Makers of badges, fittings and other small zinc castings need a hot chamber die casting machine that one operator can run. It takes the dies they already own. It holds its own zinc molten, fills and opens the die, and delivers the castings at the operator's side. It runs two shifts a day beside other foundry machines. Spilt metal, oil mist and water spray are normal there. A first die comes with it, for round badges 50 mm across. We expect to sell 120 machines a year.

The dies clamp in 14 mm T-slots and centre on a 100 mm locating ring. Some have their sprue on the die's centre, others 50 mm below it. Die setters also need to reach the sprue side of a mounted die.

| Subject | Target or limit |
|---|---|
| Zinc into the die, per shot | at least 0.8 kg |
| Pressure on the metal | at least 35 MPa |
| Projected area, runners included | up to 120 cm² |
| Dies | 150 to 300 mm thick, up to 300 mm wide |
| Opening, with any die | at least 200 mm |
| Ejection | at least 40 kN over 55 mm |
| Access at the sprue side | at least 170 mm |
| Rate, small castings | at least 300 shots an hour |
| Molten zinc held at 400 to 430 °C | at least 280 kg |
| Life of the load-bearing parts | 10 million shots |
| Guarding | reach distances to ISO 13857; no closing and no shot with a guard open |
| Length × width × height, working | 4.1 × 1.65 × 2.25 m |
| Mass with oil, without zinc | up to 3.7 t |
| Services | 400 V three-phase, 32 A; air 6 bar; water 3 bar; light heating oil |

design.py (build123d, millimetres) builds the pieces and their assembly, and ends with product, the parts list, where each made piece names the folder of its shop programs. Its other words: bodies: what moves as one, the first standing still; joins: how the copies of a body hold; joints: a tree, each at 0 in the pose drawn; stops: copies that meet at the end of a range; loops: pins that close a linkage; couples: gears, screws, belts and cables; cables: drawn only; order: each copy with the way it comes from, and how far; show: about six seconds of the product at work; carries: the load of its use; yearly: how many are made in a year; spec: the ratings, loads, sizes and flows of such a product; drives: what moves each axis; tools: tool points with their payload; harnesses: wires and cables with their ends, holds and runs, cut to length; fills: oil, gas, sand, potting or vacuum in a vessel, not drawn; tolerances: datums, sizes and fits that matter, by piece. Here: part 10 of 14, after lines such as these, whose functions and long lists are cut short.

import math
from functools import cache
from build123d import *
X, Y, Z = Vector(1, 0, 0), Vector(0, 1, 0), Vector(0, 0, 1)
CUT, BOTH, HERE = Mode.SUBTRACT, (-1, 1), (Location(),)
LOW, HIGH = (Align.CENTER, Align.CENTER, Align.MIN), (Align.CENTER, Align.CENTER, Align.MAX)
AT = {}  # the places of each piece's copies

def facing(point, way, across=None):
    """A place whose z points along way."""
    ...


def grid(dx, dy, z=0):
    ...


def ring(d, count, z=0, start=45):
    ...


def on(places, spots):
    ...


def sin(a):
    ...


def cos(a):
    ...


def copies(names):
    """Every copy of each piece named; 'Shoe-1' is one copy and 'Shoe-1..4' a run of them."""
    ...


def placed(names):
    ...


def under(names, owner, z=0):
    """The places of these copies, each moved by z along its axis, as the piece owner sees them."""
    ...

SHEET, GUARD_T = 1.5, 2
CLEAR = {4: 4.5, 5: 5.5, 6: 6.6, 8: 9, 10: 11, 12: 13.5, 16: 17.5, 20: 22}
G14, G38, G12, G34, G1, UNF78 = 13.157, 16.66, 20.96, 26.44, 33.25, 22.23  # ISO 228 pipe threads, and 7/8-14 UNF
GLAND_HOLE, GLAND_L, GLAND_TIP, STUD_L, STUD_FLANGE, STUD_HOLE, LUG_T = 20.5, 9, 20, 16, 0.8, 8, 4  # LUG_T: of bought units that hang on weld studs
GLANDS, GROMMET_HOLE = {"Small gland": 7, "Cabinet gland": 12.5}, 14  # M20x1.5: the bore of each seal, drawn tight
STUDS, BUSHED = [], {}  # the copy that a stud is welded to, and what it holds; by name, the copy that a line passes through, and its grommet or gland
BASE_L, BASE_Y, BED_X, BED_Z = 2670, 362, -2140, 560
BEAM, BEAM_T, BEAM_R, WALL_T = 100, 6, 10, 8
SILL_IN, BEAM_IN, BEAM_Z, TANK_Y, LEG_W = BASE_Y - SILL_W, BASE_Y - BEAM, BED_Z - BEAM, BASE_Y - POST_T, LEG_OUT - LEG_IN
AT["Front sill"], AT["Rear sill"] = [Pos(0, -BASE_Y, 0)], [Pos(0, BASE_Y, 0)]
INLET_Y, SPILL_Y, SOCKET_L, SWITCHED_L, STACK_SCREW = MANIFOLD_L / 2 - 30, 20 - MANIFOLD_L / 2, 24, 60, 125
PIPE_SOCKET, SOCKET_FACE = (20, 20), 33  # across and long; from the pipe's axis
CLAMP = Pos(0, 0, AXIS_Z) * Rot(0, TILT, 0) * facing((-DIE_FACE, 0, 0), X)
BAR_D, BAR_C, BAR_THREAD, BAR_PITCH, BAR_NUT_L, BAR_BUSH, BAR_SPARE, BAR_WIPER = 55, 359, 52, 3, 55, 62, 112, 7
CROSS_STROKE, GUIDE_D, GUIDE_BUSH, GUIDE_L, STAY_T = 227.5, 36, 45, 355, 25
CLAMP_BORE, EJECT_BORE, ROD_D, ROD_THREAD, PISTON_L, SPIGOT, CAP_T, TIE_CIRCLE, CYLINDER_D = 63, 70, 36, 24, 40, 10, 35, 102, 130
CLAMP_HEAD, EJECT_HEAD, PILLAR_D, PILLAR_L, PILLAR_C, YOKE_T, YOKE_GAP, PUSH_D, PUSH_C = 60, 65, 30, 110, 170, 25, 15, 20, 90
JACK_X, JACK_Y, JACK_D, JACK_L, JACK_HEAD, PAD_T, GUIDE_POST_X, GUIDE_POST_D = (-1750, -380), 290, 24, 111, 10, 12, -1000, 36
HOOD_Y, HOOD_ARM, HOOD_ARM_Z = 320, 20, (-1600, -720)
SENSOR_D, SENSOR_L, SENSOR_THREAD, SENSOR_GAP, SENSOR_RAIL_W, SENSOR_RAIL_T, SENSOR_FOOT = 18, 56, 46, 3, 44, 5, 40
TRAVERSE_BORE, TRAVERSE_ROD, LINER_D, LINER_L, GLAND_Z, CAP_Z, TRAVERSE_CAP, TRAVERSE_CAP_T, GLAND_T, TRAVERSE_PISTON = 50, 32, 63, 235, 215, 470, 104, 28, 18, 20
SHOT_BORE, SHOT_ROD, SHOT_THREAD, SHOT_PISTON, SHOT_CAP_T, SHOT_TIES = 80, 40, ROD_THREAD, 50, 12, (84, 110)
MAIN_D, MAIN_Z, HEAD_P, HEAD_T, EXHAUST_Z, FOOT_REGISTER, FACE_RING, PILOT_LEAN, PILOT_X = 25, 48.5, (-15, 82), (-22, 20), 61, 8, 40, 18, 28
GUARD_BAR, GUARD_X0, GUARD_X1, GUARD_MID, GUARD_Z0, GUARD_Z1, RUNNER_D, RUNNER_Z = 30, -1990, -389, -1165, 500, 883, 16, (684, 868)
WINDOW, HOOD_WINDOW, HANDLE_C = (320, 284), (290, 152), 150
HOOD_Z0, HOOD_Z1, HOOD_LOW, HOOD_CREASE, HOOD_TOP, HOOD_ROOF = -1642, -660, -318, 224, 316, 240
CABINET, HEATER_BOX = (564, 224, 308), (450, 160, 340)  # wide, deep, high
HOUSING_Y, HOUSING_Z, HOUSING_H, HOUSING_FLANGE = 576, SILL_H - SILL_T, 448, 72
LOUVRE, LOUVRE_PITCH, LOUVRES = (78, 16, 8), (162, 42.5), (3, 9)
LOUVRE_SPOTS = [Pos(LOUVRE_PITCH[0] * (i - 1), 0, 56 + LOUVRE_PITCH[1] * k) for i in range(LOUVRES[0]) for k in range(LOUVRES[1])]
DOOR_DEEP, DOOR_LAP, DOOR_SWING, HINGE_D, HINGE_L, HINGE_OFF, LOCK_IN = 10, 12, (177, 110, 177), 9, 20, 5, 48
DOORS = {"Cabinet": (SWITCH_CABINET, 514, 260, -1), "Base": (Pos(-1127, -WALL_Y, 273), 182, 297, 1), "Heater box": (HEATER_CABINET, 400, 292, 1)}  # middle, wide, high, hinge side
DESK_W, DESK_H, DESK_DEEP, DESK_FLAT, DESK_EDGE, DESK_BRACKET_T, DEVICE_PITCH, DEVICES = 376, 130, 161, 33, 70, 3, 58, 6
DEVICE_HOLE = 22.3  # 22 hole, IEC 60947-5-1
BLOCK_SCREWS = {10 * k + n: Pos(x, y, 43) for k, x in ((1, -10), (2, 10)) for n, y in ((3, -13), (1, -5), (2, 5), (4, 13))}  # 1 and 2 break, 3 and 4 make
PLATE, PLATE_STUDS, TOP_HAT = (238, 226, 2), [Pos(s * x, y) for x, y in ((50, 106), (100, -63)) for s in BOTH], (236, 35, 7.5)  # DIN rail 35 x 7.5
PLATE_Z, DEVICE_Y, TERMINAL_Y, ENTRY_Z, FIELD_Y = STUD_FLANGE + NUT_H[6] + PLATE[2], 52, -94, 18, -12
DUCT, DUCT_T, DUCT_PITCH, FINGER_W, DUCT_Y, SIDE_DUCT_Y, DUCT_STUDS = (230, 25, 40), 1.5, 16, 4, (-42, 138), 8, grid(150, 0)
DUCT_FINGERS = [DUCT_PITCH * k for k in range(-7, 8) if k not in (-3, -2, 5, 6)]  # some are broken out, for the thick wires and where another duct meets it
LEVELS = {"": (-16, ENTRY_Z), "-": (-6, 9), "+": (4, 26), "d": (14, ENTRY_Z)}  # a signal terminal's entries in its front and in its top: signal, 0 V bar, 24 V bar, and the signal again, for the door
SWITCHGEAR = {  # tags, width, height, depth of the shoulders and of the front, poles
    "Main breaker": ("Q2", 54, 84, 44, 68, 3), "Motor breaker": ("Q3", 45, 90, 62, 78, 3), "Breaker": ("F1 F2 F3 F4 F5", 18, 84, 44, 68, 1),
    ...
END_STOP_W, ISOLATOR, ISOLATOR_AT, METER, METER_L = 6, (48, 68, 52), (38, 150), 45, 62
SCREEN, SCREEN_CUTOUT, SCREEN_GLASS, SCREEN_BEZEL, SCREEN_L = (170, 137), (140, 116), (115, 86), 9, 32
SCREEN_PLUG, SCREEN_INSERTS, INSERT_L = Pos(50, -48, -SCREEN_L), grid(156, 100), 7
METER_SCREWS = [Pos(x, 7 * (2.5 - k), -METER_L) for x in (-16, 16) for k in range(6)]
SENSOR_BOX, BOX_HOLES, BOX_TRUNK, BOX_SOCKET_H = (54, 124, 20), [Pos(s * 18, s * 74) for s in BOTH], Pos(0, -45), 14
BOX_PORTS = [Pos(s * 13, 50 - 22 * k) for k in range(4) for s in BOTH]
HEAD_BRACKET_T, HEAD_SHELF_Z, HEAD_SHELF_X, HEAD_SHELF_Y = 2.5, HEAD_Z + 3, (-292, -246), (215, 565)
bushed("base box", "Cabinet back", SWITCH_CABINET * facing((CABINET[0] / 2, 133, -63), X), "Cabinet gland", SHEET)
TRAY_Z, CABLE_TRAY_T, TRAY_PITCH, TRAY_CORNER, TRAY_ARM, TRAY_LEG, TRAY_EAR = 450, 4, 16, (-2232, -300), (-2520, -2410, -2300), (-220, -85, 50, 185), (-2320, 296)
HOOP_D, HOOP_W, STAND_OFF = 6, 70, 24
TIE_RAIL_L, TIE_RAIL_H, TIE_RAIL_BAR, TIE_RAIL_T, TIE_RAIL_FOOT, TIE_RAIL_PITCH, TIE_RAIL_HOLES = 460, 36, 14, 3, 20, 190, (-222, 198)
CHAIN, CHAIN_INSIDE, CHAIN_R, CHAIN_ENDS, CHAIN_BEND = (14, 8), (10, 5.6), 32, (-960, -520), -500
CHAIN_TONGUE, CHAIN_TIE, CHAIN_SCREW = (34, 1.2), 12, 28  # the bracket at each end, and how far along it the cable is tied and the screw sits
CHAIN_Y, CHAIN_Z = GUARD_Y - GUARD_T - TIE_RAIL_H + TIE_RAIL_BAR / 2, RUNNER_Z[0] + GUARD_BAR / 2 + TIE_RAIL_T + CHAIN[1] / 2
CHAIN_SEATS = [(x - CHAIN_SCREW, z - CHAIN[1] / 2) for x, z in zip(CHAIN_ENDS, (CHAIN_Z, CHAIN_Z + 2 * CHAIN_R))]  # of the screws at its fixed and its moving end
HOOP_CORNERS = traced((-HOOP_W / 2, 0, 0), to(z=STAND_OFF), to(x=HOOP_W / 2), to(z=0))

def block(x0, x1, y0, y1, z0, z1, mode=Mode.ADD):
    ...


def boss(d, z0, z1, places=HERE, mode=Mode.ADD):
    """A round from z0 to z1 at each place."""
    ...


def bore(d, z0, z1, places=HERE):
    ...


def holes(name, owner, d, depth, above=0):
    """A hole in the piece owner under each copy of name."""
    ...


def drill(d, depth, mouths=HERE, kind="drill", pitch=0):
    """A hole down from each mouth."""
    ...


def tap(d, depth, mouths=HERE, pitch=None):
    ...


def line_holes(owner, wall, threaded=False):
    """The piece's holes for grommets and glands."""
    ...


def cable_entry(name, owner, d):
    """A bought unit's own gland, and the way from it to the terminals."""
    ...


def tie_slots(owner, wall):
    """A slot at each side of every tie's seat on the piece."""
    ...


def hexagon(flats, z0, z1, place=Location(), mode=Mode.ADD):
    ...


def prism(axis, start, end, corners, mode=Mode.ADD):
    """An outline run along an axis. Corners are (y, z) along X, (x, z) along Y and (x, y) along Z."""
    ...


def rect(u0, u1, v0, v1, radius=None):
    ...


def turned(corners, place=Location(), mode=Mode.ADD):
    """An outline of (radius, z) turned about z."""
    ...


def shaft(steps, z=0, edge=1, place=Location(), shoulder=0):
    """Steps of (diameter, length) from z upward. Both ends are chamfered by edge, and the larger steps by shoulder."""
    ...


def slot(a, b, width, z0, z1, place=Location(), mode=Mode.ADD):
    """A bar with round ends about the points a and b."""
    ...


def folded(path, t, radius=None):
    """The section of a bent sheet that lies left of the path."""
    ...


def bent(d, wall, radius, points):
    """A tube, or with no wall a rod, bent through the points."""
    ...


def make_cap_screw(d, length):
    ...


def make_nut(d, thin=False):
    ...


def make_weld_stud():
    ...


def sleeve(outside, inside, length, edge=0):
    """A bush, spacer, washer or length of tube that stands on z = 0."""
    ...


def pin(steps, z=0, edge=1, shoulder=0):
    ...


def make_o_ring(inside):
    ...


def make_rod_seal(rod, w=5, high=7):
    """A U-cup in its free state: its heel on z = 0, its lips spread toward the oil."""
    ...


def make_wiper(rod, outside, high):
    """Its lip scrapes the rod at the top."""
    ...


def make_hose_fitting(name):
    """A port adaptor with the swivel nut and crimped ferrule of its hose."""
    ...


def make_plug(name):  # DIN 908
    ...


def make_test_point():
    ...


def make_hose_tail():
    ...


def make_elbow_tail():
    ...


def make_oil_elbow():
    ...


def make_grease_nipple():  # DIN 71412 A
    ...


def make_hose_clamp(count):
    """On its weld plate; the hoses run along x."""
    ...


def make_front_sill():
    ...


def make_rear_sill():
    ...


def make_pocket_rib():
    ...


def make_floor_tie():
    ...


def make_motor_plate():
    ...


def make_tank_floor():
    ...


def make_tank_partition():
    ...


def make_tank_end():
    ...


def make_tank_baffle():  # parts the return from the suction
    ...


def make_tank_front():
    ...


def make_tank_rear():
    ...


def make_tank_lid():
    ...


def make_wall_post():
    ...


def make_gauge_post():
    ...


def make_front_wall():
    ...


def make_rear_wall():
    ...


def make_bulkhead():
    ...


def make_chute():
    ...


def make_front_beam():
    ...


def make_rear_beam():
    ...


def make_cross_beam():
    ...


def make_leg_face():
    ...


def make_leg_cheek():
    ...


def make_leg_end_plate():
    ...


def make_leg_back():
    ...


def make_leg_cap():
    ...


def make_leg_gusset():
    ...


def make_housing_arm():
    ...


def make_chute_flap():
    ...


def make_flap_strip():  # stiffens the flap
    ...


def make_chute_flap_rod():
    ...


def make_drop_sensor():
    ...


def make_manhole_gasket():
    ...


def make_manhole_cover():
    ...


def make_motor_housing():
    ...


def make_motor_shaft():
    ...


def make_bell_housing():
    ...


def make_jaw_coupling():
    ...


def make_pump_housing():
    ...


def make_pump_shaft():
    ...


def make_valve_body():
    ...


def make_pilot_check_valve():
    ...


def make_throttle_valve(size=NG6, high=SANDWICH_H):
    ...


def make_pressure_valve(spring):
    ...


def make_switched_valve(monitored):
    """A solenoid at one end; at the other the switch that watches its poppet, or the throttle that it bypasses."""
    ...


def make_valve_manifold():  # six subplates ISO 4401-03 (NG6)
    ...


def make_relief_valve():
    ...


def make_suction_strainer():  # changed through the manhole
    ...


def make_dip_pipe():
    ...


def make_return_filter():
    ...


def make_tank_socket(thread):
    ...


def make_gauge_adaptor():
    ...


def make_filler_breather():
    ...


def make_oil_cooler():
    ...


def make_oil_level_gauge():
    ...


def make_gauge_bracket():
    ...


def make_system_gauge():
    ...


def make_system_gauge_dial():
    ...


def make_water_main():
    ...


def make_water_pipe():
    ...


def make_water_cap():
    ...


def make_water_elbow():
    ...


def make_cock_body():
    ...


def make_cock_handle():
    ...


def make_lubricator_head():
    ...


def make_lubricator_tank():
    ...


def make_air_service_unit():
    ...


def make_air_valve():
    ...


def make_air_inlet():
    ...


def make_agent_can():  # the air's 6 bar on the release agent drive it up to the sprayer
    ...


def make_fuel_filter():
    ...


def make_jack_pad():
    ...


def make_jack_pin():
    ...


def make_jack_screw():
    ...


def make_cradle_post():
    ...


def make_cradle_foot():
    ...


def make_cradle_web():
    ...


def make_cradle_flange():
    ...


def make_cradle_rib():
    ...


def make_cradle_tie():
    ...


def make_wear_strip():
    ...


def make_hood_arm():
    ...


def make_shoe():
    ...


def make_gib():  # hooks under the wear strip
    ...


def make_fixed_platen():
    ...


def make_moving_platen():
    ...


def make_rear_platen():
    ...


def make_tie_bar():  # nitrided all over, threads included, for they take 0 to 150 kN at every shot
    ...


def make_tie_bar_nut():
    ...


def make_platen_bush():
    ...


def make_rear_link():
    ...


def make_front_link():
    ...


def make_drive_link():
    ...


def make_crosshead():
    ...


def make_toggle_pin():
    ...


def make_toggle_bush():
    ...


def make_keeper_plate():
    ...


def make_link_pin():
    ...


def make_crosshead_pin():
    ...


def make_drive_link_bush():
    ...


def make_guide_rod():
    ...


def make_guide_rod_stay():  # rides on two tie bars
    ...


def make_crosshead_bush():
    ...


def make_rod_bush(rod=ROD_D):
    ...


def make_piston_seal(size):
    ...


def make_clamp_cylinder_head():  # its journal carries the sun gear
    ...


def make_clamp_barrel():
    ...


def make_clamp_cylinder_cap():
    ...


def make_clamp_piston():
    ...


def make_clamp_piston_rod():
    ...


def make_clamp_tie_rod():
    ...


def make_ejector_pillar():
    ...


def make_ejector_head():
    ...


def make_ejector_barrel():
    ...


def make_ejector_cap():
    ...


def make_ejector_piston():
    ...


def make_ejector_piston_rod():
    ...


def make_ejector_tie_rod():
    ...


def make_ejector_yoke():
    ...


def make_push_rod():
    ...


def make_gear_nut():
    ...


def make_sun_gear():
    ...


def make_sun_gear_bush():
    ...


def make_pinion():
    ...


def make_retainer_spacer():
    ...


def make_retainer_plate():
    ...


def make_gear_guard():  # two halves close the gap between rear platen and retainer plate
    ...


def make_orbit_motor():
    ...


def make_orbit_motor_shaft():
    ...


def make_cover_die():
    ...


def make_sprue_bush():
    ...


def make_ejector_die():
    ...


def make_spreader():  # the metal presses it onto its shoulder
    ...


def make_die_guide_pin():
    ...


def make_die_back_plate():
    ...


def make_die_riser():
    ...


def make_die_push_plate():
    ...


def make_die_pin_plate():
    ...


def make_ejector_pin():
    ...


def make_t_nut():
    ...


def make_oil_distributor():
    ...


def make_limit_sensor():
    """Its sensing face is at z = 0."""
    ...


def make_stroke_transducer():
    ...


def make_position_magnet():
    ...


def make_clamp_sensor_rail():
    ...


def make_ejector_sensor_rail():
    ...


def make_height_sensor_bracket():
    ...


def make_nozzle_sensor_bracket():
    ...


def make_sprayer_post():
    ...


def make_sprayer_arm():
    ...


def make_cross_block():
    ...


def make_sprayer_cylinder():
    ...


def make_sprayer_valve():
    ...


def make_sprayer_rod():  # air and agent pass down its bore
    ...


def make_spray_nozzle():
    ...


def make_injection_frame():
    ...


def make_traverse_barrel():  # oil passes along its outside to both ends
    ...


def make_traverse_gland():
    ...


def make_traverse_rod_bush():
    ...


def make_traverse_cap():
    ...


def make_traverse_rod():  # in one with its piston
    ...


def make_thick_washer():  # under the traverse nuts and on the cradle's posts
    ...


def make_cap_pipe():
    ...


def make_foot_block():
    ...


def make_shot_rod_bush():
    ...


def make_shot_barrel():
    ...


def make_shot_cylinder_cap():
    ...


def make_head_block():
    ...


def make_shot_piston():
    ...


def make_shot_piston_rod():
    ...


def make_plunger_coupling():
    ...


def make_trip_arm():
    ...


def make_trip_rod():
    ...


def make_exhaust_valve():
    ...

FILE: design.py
def make_toggle_hood():
    half = [(HOOD_Y, HOOD_LOW), (HOOD_Y, HOOD_CREASE), (HOOD_ROOF, HOOD_TOP)]
    with BuildPart() as hood:
        prism(Z, HOOD_Z0, HOOD_Z1, folded(half + [(-x, y) for x, y in half[::-1]], GUARD_T))
        with Locations(CLAMP.inverse() * AT["Hood window frame"][0]):
            Box(*HOOD_WINDOW, 4 * GUARD_T, mode=CUT)
        bore(14, -GUARD_T, 0, [facing((-HOOD_Y, y, z), -X) for y, z in ((195, -1205), (38, -850))])  # oiling holes
        holes("Hood pane screw", "Toggle hood", CLEAR[4], 10)
        holes("Hood screw", "Toggle hood", CLEAR[8], GUARD_T)
    return hood.part


# ---- Cabinets


def make_louvred_housing():
    x, deep = CABINET[0] / 2, HOUSING_Y - BASE_Y
    long, wide, high = LOUVRE
    with BuildPart() as housing:
        prism(Z, 2 * SHEET, HOUSING_H - 2 * SHEET, folded([(-x, deep), (-x, 0), (x, 0), (x, deep)], SHEET))
        block(2 * SHEET - x, x - 2 * SHEET, 0, SHEET, 0, HOUSING_H)
        for s in BOTH:
            side = [(s * (x - HOUSING_FLANGE), 0), (s * x, 0), (s * x, HOUSING_H), (s * (x - HOUSING_FLANGE), HOUSING_H)]
            prism(Y, 2 * SHEET + 0.5, deep, folded(side[::s], SHEET))
        block(x - SHEET, x, deep - 51, deep - 13, 39, HOUSING_H - 25, CUT)  # air outlet
        for y, mode in ((0, Mode.ADD), (SHEET, CUT)):
            with Locations(*on([Pos(0, y)], LOUVRE_SPOTS)):
                Wedge(long, high, wide, high, 0, long - high, 0, rotation=(0, 0, 180), align=(Align.CENTER, Align.MIN, Align.MIN), mode=mode)
        holes("Housing screw", "Louvred housing", CLEAR[6], SHEET)
        holes("Cabinet screw", "Louvred housing", CLEAR[6], 2 * SHEET)
    return housing.part


def cutouts(name, owner, wide, high):
    with Locations(*under(name, owner)):
        Box(wide + 0.6, high + 0.6, 2 * SHEET, mode=CUT)


def case_front(wide, deep, high, door):
    """Front, roof and floor of a cabinet."""
    prism(X, -wide / 2, wide / 2, folded([(deep, high / 2), (0, high / 2), (0, -high / 2), (deep, -high / 2)], SHEET))
    Box(door[1] - 2 * DOOR_LAP, 4 * SHEET, door[2] - 2 * DOOR_LAP, mode=CUT)


def case_back(wide, deep, high):
    """Back and sides of a cabinet."""
    z = high / 2 - SHEET
    prism(Z, -z, z, folded([(wide / 2, SHEET), (wide / 2, deep), (-wide / 2, deep), (-wide / 2, SHEET)], SHEET))
    for s in BOTH:
        prism(X, -wide / 2, wide / 2, [(SHEET, s * z), (2 * SHEET, s * z), (SHEET, s * (z - SHEET))], CUT)


def make_cabinet_front():
    with BuildPart() as shell:
        case_front(*CABINET, DOORS["Cabinet"])
        holes("Cabinet screw", "Cabinet front", CLEAR[6], SHEET)
        holes("Alarm bell", "Cabinet front", GLAND_HOLE, SHEET)
        line_holes("Cabinet front", SHEET)
    return shell.part


def make_cabinet_back():
    with BuildPart() as shell:
        case_back(*CABINET)
        line_holes("Cabinet back", SHEET)
        cutouts("Main switch", "Cabinet back", *ISOLATOR[:2])
        holes("Main switch screw", "Cabinet back", CLEAR[6], LUG_T + SHEET)
    return shell.part


def make_heater_box_front():
    with BuildPart() as shell:
        case_front(*HEATER_BOX, DOORS["Heater box"])
        line_holes("Heater box front", SHEET)
    return shell.part


def make_heater_box_back():
    with BuildPart() as shell:
        case_back(*HEATER_BOX)
        holes("Heater box screw", "Heater box back", CLEAR[6], SHEET)
    return shell.part


def make_heater_box_rail():
    with BuildPart() as rail:
        block(-10, 0, 0, HEATER_BOX[0], -20, 20)
        tap(6, 10, under("Heater box screw-1, Heater box screw-3", "Heater box rail", -SHEET))
    return rail.part


def pan_door(name):
    x, z = DOORS[name][1] / 2, DOORS[name][2] / 2
    with BuildPart() as door:
        prism(Z, 2 * SHEET - z, z - 2 * SHEET, folded([(-x, 0), (-x, -DOOR_DEEP), (x, -DOOR_DEEP), (x, 0)], SHEET))
        prism(X, 2 * SHEET - x, x - 2 * SHEET, folded([(0, z), (-DOOR_DEEP, z), (-DOOR_DEEP, -z), (0, -z)], SHEET))
        holes("Lock body", f"{name} door", GLAND_HOLE, SHEET)
    return door.part


def make_cabinet_door():
    return pan_door("Cabinet")


def make_base_door():
    return pan_door("Base")


def make_heater_box_door():
    with BuildPart() as door:
        add(pan_door("Heater box"))
        cutouts("Heat controller", "Heater box door", METER, METER)  # meter 48 cutout
        cutouts("Touch screen", "Heater box door", *SCREEN_CUTOUT)
        holes("Screen screw", "Heater box door", CLEAR[4], SHEET)
        bore(DEVICE_HOLE, -SHEET, 0, under("Emergency stop-2", "Heater box door"))
    return door.part

def make_door_seal(name):
    x, z = [size / 2 - 3 for size in DOORS[name][1:3]]
    with BuildPart() as seal:
        prism(Y, SHEET - DOOR_DEEP, 1.1, rect(-x, x, -z, z, 10))
        prism(Y, SHEET - DOOR_DEEP, 1.1, rect(7 - x, x - 7, 7 - z, z - 7, 3), CUT)
    return seal.part


def make_hinge_pin_half():
    with BuildPart() as half:
        shaft([(HINGE_D, HINGE_L), (5, 15)], -HINGE_L)
        block(-2, 2, 0, HINGE_OFF, 1 - HINGE_L, 0)
    return half.part


def make_hinge_eye_half():
    with BuildPart() as half:
        shaft([(HINGE_D, HINGE_L)])
        block(0, HINGE_OFF, -2, 2, 1, HINGE_L - 1)
        bore(5.1, 0, 16)
    return half.part


def make_lock_body():
    with BuildPart() as body:
        prism(Z, 0, 6, rect(-13, 13, -38, 38, 3))
        block(-8, 8, -30, 30, 5, 6, CUT)
        boss(20, -8, 0)
        bore(12.1, -8, 6)
    return body.part


def lock_cam(wall):
    grip = -DOOR_DEEP - wall
    with BuildPart() as cam:
        slot((0, 0), (LOCK_IN - DOOR_LAP + 2, 0), 16, grip - 3, grip)
        land = cam.faces().sort_by(Axis.Z)[-1]
        chamfer(land.edges(), 6, 2.4, reference=land)  # a ramp that draws the door onto its seal
        boss(12, grip - 3, 7)
        boss(16, grip - 3, -8)
        block(-0.8, 0.8, -4, 4, 3, 7, CUT)  # keyway
    return cam.part


def make_lock_cam():
    return lock_cam(SHEET)


def make_long_lock_cam():
    return lock_cam(WALL_T)


def make_alarm_bell():
    with BuildPart() as bell:
        turned([(0, -9), (10, -9), (10, 0), (50, 0), (50, 12, 8), (20, 20), (12, 20), (12, 17), (0, 17)])
    return bell.part


def make_gland(name):
    """A gland for several leads takes a seal with a hole for each; they are drawn as one"""
    with BuildPart() as gland:
        shaft([(20, GLAND_L + GLAND_TIP)], -GLAND_L, 2)
        hexagon(24, 0, 5)
        hexagon(22, 8, 16)
        bore(GLANDS[name], -GLAND_L, GLAND_TIP)
    return gland.part


def make_panel_nut(d):
    with BuildPart() as nut:
        hexagon(d + 6, 0, 5)
        bore(d, 0, 5)
    return nut.part


# ---- Switchgear


def make_mounting_plate():
    with BuildPart() as plate:
        prism(Z, -PLATE[2], 0, rect(-PLATE[0] / 2, PLATE[0] / 2, -PLATE[1] / 2, PLATE[1] / 2, 3))
        drill(CLEAR[6], PLATE[2], PLATE_STUDS)
        tap(4, PLATE[2], [Pos(spot.position.X, spot.position.Y) for spot in under("Rail screw-1..4, Rail screw-13..14", "Mounting plate")])
    return plate.part


def make_top_hat_rail():
    long, wide, high = TOP_HAT
    half = [(13.5, 0), (13.5, high - 1), (wide / 2, high - 1), (wide / 2, high), (12.5, high), (12.5, 1)]
    with BuildPart() as rail:
        prism(X, -long / 2, long / 2, half + [(-y, z) for y, z in half[::-1]])
        with GridLocations(25, 0, 9, 1):
            Hole(CLEAR[4] / 2)
    return rail.part


def make_wiring_duct():
    long, wide, high = DUCT
    with BuildPart() as duct:
        Box(long, wide, 8, align=LOW)
        with Locations(*[(x, 0) for x in DUCT_FINGERS]):
            Box(FINGER_W, wide, high, align=LOW)
        block(-long / 2, long / 2, DUCT_T - wide / 2, wide / 2 - DUCT_T, DUCT_T, high, CUT)
        bore(CLEAR[4], 0, DUCT_T, grid(200, 0))
        bore(STUD_HOLE, 0, DUCT_T, DUCT_STUDS)
    return duct.part


def make_duct_cover():
    long, wide, _ = DUCT
    with BuildPart() as cover:
        prism(X, -long / 2, long / 2, rect(-wide / 2 - 1, wide / 2 + 1, -3, 1))
        Box(*DUCT, align=HIGH, mode=CUT)
    return cover.part


def rail_foot(wide):
    """The lips that take the flanges of DIN rail 35, whose face is z = 0."""
    block(-wide / 2, wide / 2, -16, 16, -4, 0, CUT)
    block(-wide / 2, wide / 2, -TOP_HAT[1] / 2, TOP_HAT[1] / 2, -1, 0, CUT)


def pole_x(name, pole):
    _, wide, _, _, _, poles = SWITCHGEAR[name]
    return (pole - (poles - 1) / 2) * (wide - 1) / poles


def rail_device(name):
    """A case with a row of screw terminals along its top, and one along its bottom. Gives its width and the height of its front."""
    _, wide, high, shoulder, front, poles = SWITCHGEAR[name]
    half, mouth = [(high / 2, -4), (high / 2, shoulder), (22.5, shoulder), (22.5, front)], min(0.6 * wide / poles, 7)
    prism(X, -wide / 2, wide / 2, half + [(-y, z) for y, z in half[::-1]])
    spots = [(pole_x(name, pole), s) for pole in range(poles) for s in BOTH]
    with Locations(*[(x, s * high / 2, ENTRY_Z) for x, s in spots]):
        Box(mouth, 4, 6, mode=CUT)
    bore(mouth, shoulder - 4, shoulder, [Pos(x, s * (high / 2 - 8)) for x, s in spots])
    rail_foot(wide)
    return wide, front


def make_breaker(name):
    with BuildPart() as breaker:
        wide, front = rail_device(name)
        prism(X, 3 - wide / 2, wide / 2 - 3, [(-8, front), (4, front), (10, front + 7), (6, front + 9)])  # toggle
    return breaker.part


def make_motor_breaker():
    with BuildPart() as breaker:
        _, front = rail_device("Motor breaker")
        boss(26, front, front + 3)
        prism(Z, front, front + 14, rect(-3, 3, -13, 13, 2))
        boss(8, front, front + 1, [Pos(-16, -16)])  # sets the current
    return breaker.part


def make_contactor():
    with BuildPart() as contactor:
        _, front = rail_device("Contactor")
        block(-12, 12, -5, 5, front - 2, front, CUT)  # armature's window
    return contactor.part


def make_finned_device(name):
    with BuildPart() as device:
        wide, _ = rail_device(name)
        with Locations(*[(s * wide / 2, 0, z) for s in BOTH for z in range(32, 90, 9)]):
            Box(8, 130, 4, mode=CUT)
    return device.part


def make_logic_device(name):
    with BuildPart() as device:
        wide, front = rail_device(name)
        with Locations((0, 0, front)), GridLocations(8, 30, int(wide) // 11, 2):
            Box(3, 3, 1, mode=CUT)  # lamps
    return device.part


def make_terminals(name):
    """The panel's wires go in at the top, the machine's cables at the front. Signal terminals have a 24 V and a 0 V bar, which run on from strip to strip."""
    _, wide, high, _, front, poles = SWITCHGEAR[name]
    mouth = 0.8 * wide / poles
    levels = LEVELS.values() if name == "Signal terminals" else [(FIELD_Y, ENTRY_Z)]
    entries = {spot for y, z in levels for spot in ((y, front), (high / 2, z))}
    with BuildPart() as strip:
        block(-wide / 2, wide / 2, -high / 2, high / 2, -4, front)
        with Locations(*[(pole_x(name, pole), y, z) for pole in range(poles) for y, z in sorted(entries)]):
            Box(mouth, 4, 4, mode=CUT)
        rail_foot(wide)
    return strip.part


def make_end_stop():
    with BuildPart() as stop:
        block(-END_STOP_W / 2, END_STOP_W / 2, -22, 22, -4, 26)
        bore(4, 20, 26, grid(0, 16))
        rail_foot(END_STOP_W)
    return stop.part


def isolator_terminal(number):
    """The supply's terminals, with the odd numbers, look down and the others up."""
    s = (-1) ** number
    return facing((14 * ((number - 1) // 2 - 1), s * ISOLATOR[1] / 2, -34), Y * s)


def make_main_switch():
    with BuildPart() as switch:
        Box(*ISOLATOR, align=HIGH)
        prism(Z, 0, LUG_T, rect(-32, 32, -52, 52, 5))
        boss(60, 0, 10)
        bore(8.1, -30, 10)
        bore(7, -2, 0, [isolator_terminal(k + 1) for k in range(6)])
        holes("Main switch screw", "Main switch", CLEAR[6], LUG_T)
    return switch.part


def make_main_switch_knob():
    with BuildPart() as knob:
        shaft([(8, 39), (48, 6)], -29)
        prism(Z, 12, 36, rect(-6, 6, -30, 30, 5))
        bore(8, -6, 6, [facing((0, y, 26), X) for y in (-14, 14)])  # for padlocks
    return knob.part


def make_touch_screen():
    with BuildPart() as screen:
        with BuildSketch():
            RectangleRounded(*SCREEN, 5)
        extrude(amount=SCREEN_BEZEL)
        chamfer(screen.edges().group_by(Axis.Z)[-1], 1.5)
        bore(4, 0, INSERT_L, SCREEN_INSERTS)
        with Locations((0, 4, SCREEN_BEZEL)):
            Box(*SCREEN_GLASS, 1.5, align=HIGH, mode=CUT)
        Box(*SCREEN_CUTOUT, SCREEN_L, align=HIGH)
        with Locations((0, 35, -SCREEN_L)), GridLocations(8, 0, 14, 1):
            Box(3, 30, 3, mode=CUT)  # vents
        with Locations(SCREEN_PLUG):
            Box(32, 12, 6, mode=CUT)
    return screen.part


def make_heat_controller():
    with BuildPart() as controller:
        Box(METER + 0.5, METER + 0.5, METER_L, align=HIGH)
        prism(Z, 0, 6, rect(-24, 24, -24, 24, 2))
        block(-19, 19, -6, 19, 5.5, 6, CUT)  # display
        with Locations((0, -15, 6)), GridLocations(10, 0, 4, 1):
            Box(7, 6, 2)
        with Locations(*METER_SCREWS):
            Box(6, 5, 6, mode=CUT)  # terminals
    return controller.part


def make_supply_inlet():  # IEC 60309, 32 A, five pins
    shroud = facing((0, -20, 72), Vector(0, -cos(20), sin(20)))
    with BuildPart() as inlet:
        prism(Z, 0, LUG_T, rect(-38, 38, -72, 72, 6))
        prism(Z, 0, 66, rect(-38, 38, -50, 50, 8))
        shaft([(70, 76)], 0, 3, shroud)
        bore(63.6, 40, 76, [shroud])
        boss(6, 38, 72, on([shroud], ring(30.3, 5, start=90)))
        cable_entry("supply", "Supply inlet", 14)
        holes("Weld stud", "Supply inlet", STUD_HOLE, 0, LUG_T)
    return inlet.part


def make_sensor_box():
    wide, long, high = SENSOR_BOX
    with BuildPart() as box:
        prism(Z, 0, LUG_T, rect(-wide / 2, wide / 2, -long / 2 - 19, long / 2 + 19, 5))
        prism(Z, 0, high, rect(-wide / 2, wide / 2, -long / 2, long / 2, 4))
        boss(23, high, high + BOX_SOCKET_H, [BOX_TRUNK])  # M23 male
        bore(20, high + 2, high + BOX_SOCKET_H, [BOX_TRUNK])
        boss(1, high + 2, high + BOX_SOCKET_H - 1, on([BOX_TRUNK], [*HERE, *ring(7, 6), *ring(13, 12)]))
        bore(12, high - 9, high, BOX_PORTS)  # M12 female
        boss(8.2, high - 9, high, BOX_PORTS)
        bore(STUD_HOLE, 0, LUG_T, BOX_HOLES)
    return box.part


def make_grommet():
    with BuildPart() as grommet:
        shaft([(GROMMET_HOLE, 7), (18, 2)], -7, 0.8)
        bore(10, -7, 2)
    return grommet.part


def make_cable_hoop():
    with BuildPart() as hoop:
        bent(HOOP_D, 0, 2 * HOOP_D, HOOP_CORNERS)
    return hoop.part


def make_cable_rail():  # it stands on three feet, so that ties pass round its bar; the tapped holes take a chain's ends
    with BuildPart() as rail:
        with BuildSketch(Plane.XZ):
            with Locations((0, TIE_RAIL_H - TIE_RAIL_BAR / 2)):
                RectangleRounded(TIE_RAIL_L, TIE_RAIL_BAR, 3)
            with Locations((0, TIE_RAIL_H / 2)), GridLocations(TIE_RAIL_PITCH, 0, 3, 1):
                Rectangle(TIE_RAIL_FOOT, TIE_RAIL_H)
        extrude(amount=TIE_RAIL_T / 2, both=True)
        tap(4, TIE_RAIL_T, [facing((x, TIE_RAIL_T / 2, TIE_RAIL_H - TIE_RAIL_BAR / 2), Y) for x in TIE_RAIL_HOLES])
    return rail.part


def make_cable_tray():  # it carries the cabinet's cables over the motor, to the beams' open ends
    (x, y), (ear_x, ear_y), weld = TRAY_CORNER, TRAY_EAR, TANK_Y - WALL_T
    inner_x, inner_y, outer_y, end = x - 2 * TRAY_PITCH, y + 18, y - 7 * TRAY_PITCH - 4, TRAY_ARM[0] - 20
    with BuildPart() as tray:
        prism(Z, -CABLE_TRAY_T, 0, [
            (BED_X, -weld), (BED_X, weld), (ear_x - 20, weld, 10), (ear_x - 20, ear_y - 26, 10), (inner_x, ear_y - 26, 20),
            (inner_x, inner_y, 20), (end, inner_y, 10), (end, outer_y, 10), (BED_X - 70, outer_y, 20),
        ])
        tie_slots("Cable tray", CABLE_TRAY_T)
    return tray.part

def make_head_cable_bracket():  # it lies behind the shot box, and its shelf runs forward under the shot valve
    name, t = "Head cable bracket", HEAD_BRACKET_T
    seat = AT[name][0].position
    low, (near, far), (front, back) = seat.Z - HEAD_SHELF_Z, sorted(seat.X - x for x in HEAD_SHELF_X), [seat.Y - y for y in HEAD_SHELF_Y]
    half = SENSOR_BOX[1] / 2 + 21
    with BuildPart() as bracket:
        prism(Y, -half, front, folded([(-SENSOR_BOX[0] / 2, 0), (low, 0), (low, far)], t))
        prism(X, -SENSOR_BOX[0], low, [(half, 0), (front, 0), (front, near), (half, near, 8)], CUT)
        prism(X, 0, low, [(-half, 26), (back, 26, 8), (back, far), (-half, far)], CUT)  # for the trunk's plug
        holes("Sensor box screw", name, CLEAR[6], LUG_T + t)
        tie_slots(name, t)
    return bracket.part


def make_door_chain():
    top, (long, thick) = CHAIN_Z + 2 * CHAIN_R, CHAIN_TONGUE
    with BuildPart() as chain:
        with BuildLine(Plane.XZ) as path:
            Line((CHAIN_ENDS[0], CHAIN_Z), (CHAIN_BEND, CHAIN_Z))
            ThreePointArc((CHAIN_BEND, CHAIN_Z), (CHAIN_BEND + CHAIN_R, CHAIN_Z + CHAIN_R), (CHAIN_BEND, top))
            Line((CHAIN_BEND, top), (CHAIN_ENDS[1], top))
        with BuildSketch(Plane((CHAIN_ENDS[0], 0, CHAIN_Z), Y, X)) as section:
            Rectangle(*CHAIN)
            Rectangle(*CHAIN_INSIDE, mode=CUT)
        sweep(section.sketch, path.wire())
        for end, (_, z) in zip(CHAIN_ENDS, CHAIN_SEATS):  # each end's bracket is a fork
            block(end - long, end, -CHAIN[0] / 2, CHAIN[0] / 2, z, z + thick)
            slot((end - long, 0), (end - 3, 0), CLEAR[4], z, z + thick, mode=CUT)
    return chain.part


# ---- Button desk


def desk_section():
    return folded([(0, DESK_H), (-DESK_FLAT, DESK_H), (-DESK_DEEP, DESK_EDGE), (-DESK_DEEP, 36), (DESK_FLAT - DESK_DEEP, 0), (0, 0)], SHEET)


def make_desk_shell():
    with BuildPart() as shell:
        prism(X, -DESK_W / 2, DESK_W / 2, desk_section())
        bore(DEVICE_HOLE, -SHEET, 0, under("Contact block-1..12", "Desk shell"))
        x, y, _ = under(BUSHED["desk exit"][1], "Desk shell")[0].position
        prism(Z, DESK_H - SHEET, DESK_H, rect(x - 17, x + 17, y - 17, y + 17, 6), CUT)  # for the cable's gland
        holes("Desk screw", "Desk shell", CLEAR[4], SHEET)
    return shell.part


def make_desk_end():
    with BuildPart() as end:
        prism(X, -SHEET / 2, SHEET / 2, desk_section()[6:])
    return end.part


def make_desk_bracket():
    with BuildPart() as bracket:
        prism(X, 2 - DESK_W / 2, DESK_W / 2 - 2, folded([(-22, SHEET), (GUARD_BAR, SHEET), (GUARD_BAR, DESK_H - SHEET), (-22, DESK_H - SHEET)], DESK_BRACKET_T))
        holes("Desk bolt", "Desk bracket", CLEAR[8], DESK_BRACKET_T)
        tap(4, DESK_BRACKET_T, under("Desk screw", "Desk bracket", -SHEET))
        line_holes("Desk bracket", DESK_BRACKET_T)
    return bracket.part


def bezel():
    shaft([(22, 16), (29.5, 9)], -16, 1.5)


def make_selector_switch():
    with BuildPart() as switch:
        bezel()
        prism(Z, 9, 24, rect(-4, 4, -13, 13, 3.5))
    return switch.part


def make_push_button():
    with BuildPart() as button:
        bezel()
        shaft([(22.5, 5)], 7)
    return button.part


def make_emergency_stop():
    with BuildPart() as button:
        bezel()
        turned([(0, 9), (9, 9), (9, 20), (20, 20, 1.5), (20, 37, 9), (0, 37)])
    return button.part


def make_contact_block():
    with BuildPart() as contacts:
        boss(28, 0, 12)
        prism(Z, 12, 22, rect(-15, 15, -19, 19, 2))
        with Locations(*grid(20, 0, 22)):
            Box(9.6, 38, 24, align=LOW)
        bore(22, 0, 16)
        bore(6, 0, 3, BLOCK_SCREWS.values())
    return contacts.part


# ---- A standard part that serves in several places is one article of the parts list
ARTICLES = {
    "Hex bolt M8x20": "Keeper bolt, Manhole bolt, Chock bolt, Cooler bolt, Filter bolt, Desk bolt, Hood screw",
    "Hex bolt M10x25": "Cross block bolt, Edge bolt, Pump bolt, Flue bolt, Burner bolt",
    "Hex bolt M12x30": "Motor bolt, Bell foot bolt",
    "Hex bolt M16x50": "Levelling bolt, Frame bolt, Shelf jack",
    "Set screw M8x12": "Coupling screw, Pin set screw, Pinion screw, Coupling lock screw, Piston set screw, Key screw",
    "Hex nut M6": "Stud nut, Cabinet nut, Plate spacer, Main switch nut",
    "Hex nut M10": "Trip rod nut, Edge nut, Flue nut, Burner nut",
    "Hex nut M12": "Clamp tie nut, Ejector tie nut, Push rod nut, Rail jack nut",
    "Hex nut M16": "Levelling nut, Pillar nut, Shot tie nut, Shelf jack nut",
    "Hex nut M20": "Traverse nut, Post nut",
    "Hex nut M24": "Guide rod nut, Crosshead nut",
    "Lock nut M20": "Panel nut, Lock nut, Gland nut",
    "Cap screw M5x20": "Heater clamp screw, Door stop screw, Distributor screw",
    "Cap screw M6x12": """Handle screw, Side guard screw, Cabinet screw, Housing screw, Heater box screw, Drain bolt, Main switch screw, Sensor box screw, Gear guard screw,
        Switch bracket screw, Sensor rail screw, Sprayer screw, Pin plate screw""",
    "Cap screw M8x35": "Gland screw, Guard post screw, Traverse cap screw",
    "Cap screw M8x60": "Nut lock screw, Gauge valve screw, Exhaust valve screw",
    "Cap screw M12x40": "Gib screw, Orbit motor screw, Die clamp screw, Rail bolt, Die screw",
    "Cap screw M12x100": "Retainer screw, Manifold screw, Riser screw",
    "Cap screw M16x80": "Accumulator screw, Gooseneck screw",
    "Button screw M4x6": "Flap screw, Desk screw, Rail screw, Screen screw, Door cylinder screw, Chain screw",
    "Button screw M4x12": "Shot switch screw, Door switch screw, Door pane screw, Hood pane screw, Drop sensor screw, Actuator screw, Door link screw, Rail panel screw, Probe bracket screw, Transducer screw, Magnet screw",
    "Countersunk screw M8x20": "Shoe screw, Wear strip screw",
    "Barrel ring": "Clamp barrel ring, Traverse ring",
    "Thick washer": "Traverse washer, Post collar",
    "Pot probe": "Melt probe, Limit probe",
}
AT |= {article: placed(uses) for article, uses in ARTICLES.items()}
ARTICLE_COPY = {copy: f"{article}-{k}" for article, uses in ARTICLES.items() for k, copy in enumerate(copies(uses), 1)}


def by_article(entry):
    """Lists of copies, with those that are named by their use given their article's name."""
    if isinstance(entry, dict):
        return {key: by_article(item) for key, item in entry.items()}
    return [by_article(item) for item in entry] if isinstance(entry, list) else ARTICLE_COPY.get(entry, entry)


if __name__ == "__main__":
    assembly = Compound(children=[
        AT["Front sill"][0] * make_front_sill(),  # Front sill-1
        AT["Rear sill"][0] * make_rear_sill(),  # Rear sill-1
        *on(AT["Pocket rib"], [make_pocket_rib()]),  # Pocket rib
        AT["Floor tie"][0] * make_floor_tie(),  # Floor tie-1
        AT["Motor plate"][0] * make_motor_plate(),  # Motor plate-1
        AT["Tank floor"][0] * make_tank_floor(),  # Tank floor-1
        AT["Tank end"][0] * make_tank_end(),  # Tank end-1
        AT["Tank partition"][0] * make_tank_partition(),  # Tank partition-1
        AT["Tank baffle"][0] * make_tank_baffle(),  # Tank baffle-1
        AT["Tank front"][0] * make_tank_front(),  # Tank front-1
        AT["Tank rear"][0] * make_tank_rear(),  # Tank rear-1
        AT["Tank lid"][0] * make_tank_lid(),  # Tank lid-1
        *on(AT["Wall post"], [make_wall_post()]),  # Wall post
        AT["Gauge post"][0] * make_gauge_post(),  # Gauge post-1
        AT["Front wall"][0] * make_front_wall(),  # Front wall-1
        AT["Rear wall"][0] * make_rear_wall(),  # Rear wall-1
        *on(AT["Bulkhead"], [make_bulkhead()]),  # Bulkhead
        AT["Chute"][0] * make_chute(),  # Chute-1
        AT["Front beam"][0] * make_front_beam(),  # Front beam-1
        AT["Rear beam"][0] * make_rear_beam(),  # Rear beam-1
        *on(AT["Cross beam"], [make_cross_beam()]),  # Cross beam
        *on(AT["Leg end plate"], [make_leg_end_plate()]),  # Leg end plate
        *on(AT["Leg cheek"], [make_leg_cheek()]),  # Leg cheek
        *on(AT["Leg face"], [make_leg_face()]),  # Leg face
        *on(AT["Leg back"], [make_leg_back()]),  # Leg back
        *on(AT["Leg cap"], [make_leg_cap()]),  # Leg cap
        *on(AT["Leg gusset"], [make_leg_gusset()]),  # Leg gusset
        *on(AT["Housing arm"], [make_housing_arm()]),  # Housing arm
        AT["Chute flap"][0] * make_chute_flap(),  # Chute flap-1
        AT["Chute flap rod"][0] * make_chute_flap_rod(),  # Chute flap rod-1
        AT["Flap strip"][0] * make_flap_strip(),  # Flap strip-1
        *on(AT["Drop sensor"], [make_drop_sensor()]),  # Drop sensor
        AT["Manhole gasket"][0] * make_manhole_gasket(),  # Manhole gasket-1
        AT["Manhole cover"][0] * make_manhole_cover(),  # Manhole cover-1
        AT["Motor housing"][0] * make_motor_housing(),  # Motor housing-1
        AT["Motor shaft"][0] * make_motor_shaft(),  # Motor shaft-1
        AT["Bell housing"][0] * make_bell_housing(),  # Bell housing-1
        AT["Jaw coupling"][0] * make_jaw_coupling(),  # Jaw coupling-1
        AT["Pump housing"][0] * make_pump_housing(),  # Pump housing-1
        AT["Pump shaft"][0] * make_pump_shaft(),  # Pump shaft-1
        AT["Suction strainer"][0] * make_suction_strainer(),  # Suction strainer-1
        *on(AT["Dip pipe"], [make_dip_pipe()]),  # Dip pipe
        AT["Return filter"][0] * make_return_filter(),  # Return filter-1
        *on(AT["Large tank socket"], [make_tank_socket(G1)]),  # Large tank socket
        *on(AT["Tank socket"], [make_tank_socket(G34)]),  # Tank socket
        AT["Filler breather"][0] * make_filler_breather(),  # Filler breather-1
        AT["Valve manifold"][0] * make_valve_manifold(),  # Valve manifold-1
        *on(AT["Valve body"], [make_valve_body()]),  # Valve body
        AT["Unloading valve body"][0] * make_valve_body(),  # Unloading valve body-1
        AT["Pilot check valve"][0] * make_pilot_check_valve(),  # Pilot check valve-1
        *on(AT["Throttle valve"], [make_throttle_valve()]),  # Throttle valve
        *on(AT["Reducing valve"], [make_pressure_valve(36)]),  # Reducing valve
        AT["Low pressure valve"][0] * make_pressure_valve(28),  # Low pressure valve-1
        AT["Creep valve"][0] * make_switched_valve(False),  # Creep valve-1
        AT["Guard valve"][0] * make_switched_valve(True),  # Guard valve-1
        *on(AT["Stack screw"], [make_cap_screw(5, STACK_SCREW)]),  # Stack screw
        *on(AT["Sandwich screw"], [make_cap_screw(5, 85)]),  # Sandwich screw
        *on(AT["Relief valve"], [make_relief_valve()]),  # Relief valve
        AT["Oil cooler"][0] * make_oil_cooler(),  # Oil cooler-1
        AT["Oil level gauge"][0] * make_oil_level_gauge(),  # Oil level gauge-1
        AT["Gauge bracket"][0] * make_gauge_bracket(),  # Gauge bracket-1
        *on(AT["System gauge"], [make_system_gauge()]),  # System gauge
        *on(AT["System gauge dial"], [make_system_gauge_dial()]),  # System gauge dial
        *on(AT["Gauge adaptor"], [make_gauge_adaptor()]),  # Gauge adaptor
        *on(AT["Hose end DN10"], [make_hose_fitting("Hose end DN10")]),  # Hose end DN10
        *on(AT["Hose elbow DN10"], [make_hose_fitting("Hose elbow DN10")]),  # Hose elbow DN10
        *on(AT["Long hose elbow DN10"], [make_hose_fitting("Long hose elbow DN10")]),  # Long hose elbow DN10
        *on(AT["Hose end DN12"], [make_hose_fitting("Hose end DN12")]),  # Hose end DN12
        *on(AT["Hose end DN19"], [make_hose_fitting("Hose end DN19")]),  # Hose end DN19
        *on(AT["Hose elbow DN19"], [make_hose_fitting("Hose elbow DN19")]),  # Hose elbow DN19
        *on(AT["Hose end DN25"], [make_hose_fitting("Hose end DN25")]),  # Hose end DN25
        *on(AT["Hose elbow DN25"], [make_hose_fitting("Hose elbow DN25")]),  # Hose elbow DN25
        *on(AT["Plug"], [make_plug("Plug")]),  # Plug
        *on(AT["Large plug"], [make_plug("Large plug")]),  # Large plug
        *on(AT["Test point"], [make_test_point()]),  # Test point
        *on(AT["Hose tail"], [make_hose_tail()]),  # Hose tail
        *on(AT["Triple hose clamp"], [make_hose_clamp(3)]),  # Triple hose clamp
        AT["Water pipe"][0] * make_water_pipe(),  # Water pipe-1
        *on(AT["Pipe socket"], [sleeve(PIPE_SOCKET[0], G14, PIPE_SOCKET[1], 0.5)]),  # Pipe socket
        AT["Water elbow"][0] * make_water_elbow(),  # Water elbow-1
        AT["Water cap"][0] * make_water_cap(),  # Water cap-1
        *on(AT["Cock body"], [make_cock_body()]),  # Cock body
        *on(AT["Cock handle"], [make_cock_handle()]),  # Cock handle
        AT["Lubricator head"][0] * make_lubricator_head(),  # Lubricator head-1
        AT["Lubricator tank"][0] * make_lubricator_tank(),  # Lubricator tank-1
        AT["Air service unit"][0] * make_air_service_unit(),  # Air service unit-1
        AT["Air valve"][0] * make_air_valve(),  # Air valve-1
        *on(AT["Water main"], [make_water_main()]),  # Water main
        *on(AT["Elbow tail"], [make_elbow_tail()]),  # Elbow tail
        AT["Air inlet"][0] * make_air_inlet(),  # Air inlet-1
        AT["Agent can"][0] * make_agent_can(),  # Agent can-1
        AT["Fuel filter"][0] * make_fuel_filter(),  # Fuel filter-1
        *on(AT["Weld stud"], [make_weld_stud()]),  # Weld stud
        AT["Fixed platen"][0] * make_fixed_platen(),  # Fixed platen-1
        AT["Moving platen"][0] * make_moving_platen(),  # Moving platen-1
        AT["Rear platen"][0] * make_rear_platen(),  # Rear platen-1
        *on(AT["Tie bar"], [make_tie_bar()]),  # Tie bar
        *on(AT["Tie bar nut"], [make_tie_bar_nut()]),  # Tie bar nut
        *on(AT["Platen bush"], [make_platen_bush()]),  # Platen bush
        *on(AT["Bar wiper"], [make_wiper(BAR_D, BAR_BUSH, BAR_WIPER)]),  # Bar wiper
        *on(AT["Rear link"], [make_rear_link()]),  # Rear link
        *on(AT["Front link"], [make_front_link()]),  # Front link
        *on(AT["Drive link"], [make_drive_link()]),  # Drive link
        AT["Crosshead"][0] * make_crosshead(),  # Crosshead-1
        *on(AT["Toggle pin"], [make_toggle_pin()]),  # Toggle pin
        *on(AT["Toggle bush"], [make_toggle_bush()]),  # Toggle bush
        *on(AT["Keeper plate"], [make_keeper_plate()]),  # Keeper plate
        *on(AT["Link pin"], [make_link_pin()]),  # Link pin
        *on(AT["Crosshead pin"], [make_crosshead_pin()]),  # Crosshead pin
        *on(AT["Drive link bush"], [make_drive_link_bush()]),  # Drive link bush
        *on(AT["Guide rod"], [make_guide_rod()]),  # Guide rod
        *on(AT["Guide rod stay"], [make_guide_rod_stay()]),  # Guide rod stay
        *on(AT["Stay bush"], [sleeve(BAR_D + 5, BAR_D, STAY_T, 0.5)]),  # Stay bush
        *on(AT["Crosshead bush"], [make_crosshead_bush()]),  # Crosshead bush
        AT["Clamp cylinder head"][0] * make_clamp_cylinder_head(),  # Clamp cylinder head-1
        AT["Clamp barrel"][0] * make_clamp_barrel(),  # Clamp barrel-1
        AT["Clamp cylinder cap"][0] * make_clamp_cylinder_cap(),  # Clamp cylinder cap-1
        AT["Clamp piston"][0] * make_clamp_piston(),  # Clamp piston-1
        AT["Clamp piston seal"][0] * make_piston_seal(CLAMP_BORE),  # Clamp piston seal-1
        AT["Clamp piston rod"][0] * make_clamp_piston_rod(),  # Clamp piston rod-1
        *on(AT["Clamp tie rod"], [make_clamp_tie_rod()]),  # Clamp tie rod
        *on(AT["Rod wiper"], [make_wiper(ROD_D, ROD_D + 8, 5)]),  # Rod wiper
        *on(AT["Rod seal"], [make_rod_seal(ROD_D)]),  # Rod seal
        *on(AT["Rod bush"], [make_rod_bush()]),  # Rod bush
        *on(AT["Rod ring"], [make_o_ring(22)]),  # Rod ring
        *on(AT["Ejector barrel ring"], [make_o_ring(66)]),  # Ejector barrel ring
        *on(AT["Gear nut"], [make_gear_nut()]),  # Gear nut
        AT["Sun gear"][0] * make_sun_gear(),  # Sun gear-1
        AT["Sun gear bush"][0] * make_sun_gear_bush(),  # Sun gear bush-1
        AT["Pinion"][0] * make_pinion(),  # Pinion-1
        AT["Orbit motor shaft"][0] * make_orbit_motor_shaft(),  # Orbit motor shaft-1
        *on(AT["Retainer spacer"], [make_retainer_spacer()]),  # Retainer spacer
        AT["Retainer plate"][0] * make_retainer_plate(),  # Retainer plate-1
        *on(AT["Gear guard"], [make_gear_guard()]),  # Gear guard
        AT["Orbit motor"][0] * make_orbit_motor(),  # Orbit motor-1
        *on(AT["Ejector pillar"], [make_ejector_pillar()]),  # Ejector pillar
        AT["Ejector head"][0] * make_ejector_head(),  # Ejector head-1
        AT["Ejector barrel"][0] * make_ejector_barrel(),  # Ejector barrel-1
        AT["Ejector cap"][0] * make_ejector_cap(),  # Ejector cap-1
        AT["Ejector piston"][0] * make_ejector_piston(),  # Ejector piston-1
        AT["Ejector piston seal"][0] * make_piston_seal(EJECT_BORE),  # Ejector piston seal-1
        AT["Ejector piston rod"][0] * make_ejector_piston_rod(),  # Ejector piston rod-1
        *on(AT["Ejector tie rod"], [make_ejector_tie_rod()]),  # Ejector tie rod
        AT["Ejector yoke"][0] * make_ejector_yoke(),  # Ejector yoke-1
        *on(AT["Yoke bush"], [sleeve(PILLAR_D + 4, PILLAR_D, YOKE_T, 0.5)]),  # Yoke bush
        *on(AT["Push rod"], [make_push_rod()]),  # Push rod
        AT["Cover die"][0] * make_cover_die(),  # Cover die-1
        AT["Sprue bush"][0] * make_sprue_bush(),  # Sprue bush-1
        AT["Ejector die"][0] * make_ejector_die(),  # Ejector die-1
        AT["Spreader"][0] * make_spreader(),  # Spreader-1
        *on(AT["Die guide pin"], [make_die_guide_pin()]),  # Die guide pin
        AT["Die back plate"][0] * make_die_back_plate(),  # Die back plate-1
        *on(AT["Die riser"], [make_die_riser()]),  # Die riser
        AT["Die push plate"][0] * make_die_push_plate(),  # Die push plate-1
        AT["Die pin plate"][0] * make_die_pin_plate(),  # Die pin plate-1
        *on(AT["Ejector pin"], [make_ejector_pin()]),  # Ejector pin
        *on(AT["T nut"], [make_t_nut()]),  # T nut
        *on(AT["Shoe"], [make_shoe()]),  # Shoe
        *on(AT["Gib"], [make_gib()]),  # Gib
        *on(AT["Jack pad"], [make_jack_pad()]),  # Jack pad
        *on(AT["Jack screw"], [make_jack_screw()]),  # Jack screw
        *on(AT["Jack lock nut"], [make_nut(JACK_D, thin=True)]),  # Jack lock nut
        *on(AT["Jack pin"], [make_jack_pin()]),  # Jack pin
        *on(AT["Cradle post"], [make_cradle_post()]),  # Cradle post
        *on(AT["Cradle foot"], [make_cradle_foot()]),  # Cradle foot
        *on(AT["Cradle web"], [make_cradle_web()]),  # Cradle web
        *on(AT["Cradle flange"], [make_cradle_flange()]),  # Cradle flange
        *on(AT["Cradle rib"], [make_cradle_rib()]),  # Cradle rib
        *on(AT["Cradle tie"], [make_cradle_tie()]),  # Cradle tie
        *on(AT["Wear strip"], [make_wear_strip()]),  # Wear strip
        *on(AT["Hood arm"], [make_hood_arm()]),  # Hood arm
        *on(AT["Oil distributor"], [make_oil_distributor()]),  # Oil distributor
        *on(AT["Oil elbow"], [make_oil_elbow()]),  # Oil elbow
        *on(AT["Grease nipple"], [make_grease_nipple()]),  # Grease nipple
        AT["Clamp sensor rail"][0] * make_clamp_sensor_rail(),  # Clamp sensor rail-1
        AT["Ejector sensor rail"][0] * make_ejector_sensor_rail(),  # Ejector sensor rail-1
        AT["Height sensor bracket"][0] * make_height_sensor_bracket(),  # Height sensor bracket-1
        AT["Nozzle sensor bracket"][0] * make_nozzle_sensor_bracket(),  # Nozzle sensor bracket-1
        *on(AT["Limit sensor"], [make_limit_sensor()]),  # Limit sensor
        *on(AT["Sensor nut"], [make_panel_nut(SENSOR_D)]),  # Sensor nut
        AT["Stroke transducer"][0] * make_stroke_transducer(),  # Stroke transducer-1
        AT["Position magnet"][0] * make_position_magnet(),  # Position magnet-1
        AT["Sprayer post"][0] * make_sprayer_post(),  # Sprayer post-1
        AT["Sprayer arm"][0] * make_sprayer_arm(),  # Sprayer arm-1
        AT["Cross block"][0] * make_cross_block(),  # Cross block-1
        AT["Sprayer cylinder"][0] * make_sprayer_cylinder(),  # Sprayer cylinder-1
        AT["Sprayer valve"][0] * make_sprayer_valve(),  # Sprayer valve-1
        AT["Sprayer rod"][0] * make_sprayer_rod(),  # Sprayer rod-1
        AT["Spray nozzle"][0] * make_spray_nozzle(),  # Spray nozzle-1
        AT["Injection frame"][0] * make_injection_frame(),  # Injection frame-1
        *on(AT["Frame dowel"], [pin([(12, 40)], 0, 1.2)]),  # Frame dowel
        *on(AT["Traverse barrel"], [make_traverse_barrel()]),  # Traverse barrel
        *on(AT["Traverse gland"], [make_traverse_gland()]),  # Traverse gland
        *on(AT["Traverse wiper"], [make_wiper(TRAVERSE_ROD, TRAVERSE_ROD + 8, 5)]),  # Traverse wiper
        *on(AT["Traverse rod seal"], [make_rod_seal(TRAVERSE_ROD)]),  # Traverse rod seal
        *on(AT["Traverse rod bush"], [make_traverse_rod_bush()]),  # Traverse rod bush
        *on(AT["Traverse cap ring"], [make_o_ring(62)]),  # Traverse cap ring
        *on(AT["Traverse cap"], [make_traverse_cap()]),  # Traverse cap
        *on(AT["Cap pipe"], [make_cap_pipe()]),  # Cap pipe
        *on(AT["Traverse rod"], [make_traverse_rod()]),  # Traverse rod
        *on(AT["Traverse piston seal"], [make_piston_seal(TRAVERSE_BORE)]),  # Traverse piston seal
        *on(AT["Thick washer"], [make_thick_washer()]),  # Thick washer
        *on(AT["Hex nut M20"], [make_nut(20)]),  # Hex nut M20
        AT["Foot block"][0] * make_foot_block(),  # Foot block-1
        AT["Shot wiper"][0] * make_wiper(SHOT_ROD, SHOT_ROD + 8, 5),  # Shot wiper-1
        AT["Shot rod seal"][0] * make_rod_seal(SHOT_ROD),  # Shot rod seal-1
        AT["Shot rod bush"][0] * make_shot_rod_bush(),  # Shot rod bush-1
        *on(AT["Shot barrel ring"], [make_o_ring(76)]),  # Shot barrel ring
        *on(AT["Face ring"], [make_o_ring(FACE_RING)]),  # Face ring
        AT["Exhaust valve"][0] * make_exhaust_valve(),  # Exhaust valve-1
        AT["Shot barrel"][0] * make_shot_barrel(),  # Shot barrel-1
        AT["Shot cylinder cap"][0] * make_shot_cylinder_cap(),  # Shot cylinder cap-1
        AT["Head block"][0] * make_head_block(),  # Head block-1
        AT["Shot piston"][0] * make_shot_piston(),  # Shot piston-1
        AT["Shot piston seal"][0] * make_piston_seal(SHOT_BORE),  # Shot piston seal-1
        AT["Plunger coupling"][0] * make_plunger_coupling(),  # Plunger coupling-1
        AT["Trip arm"][0] * make_trip_arm(),  # Trip arm-1
        AT["Shot piston rod"][0] * make_shot_piston_rod(),  # Shot piston rod-1
        AT["Trip rod"][0] * make_trip_rod(),  # Trip rod-1
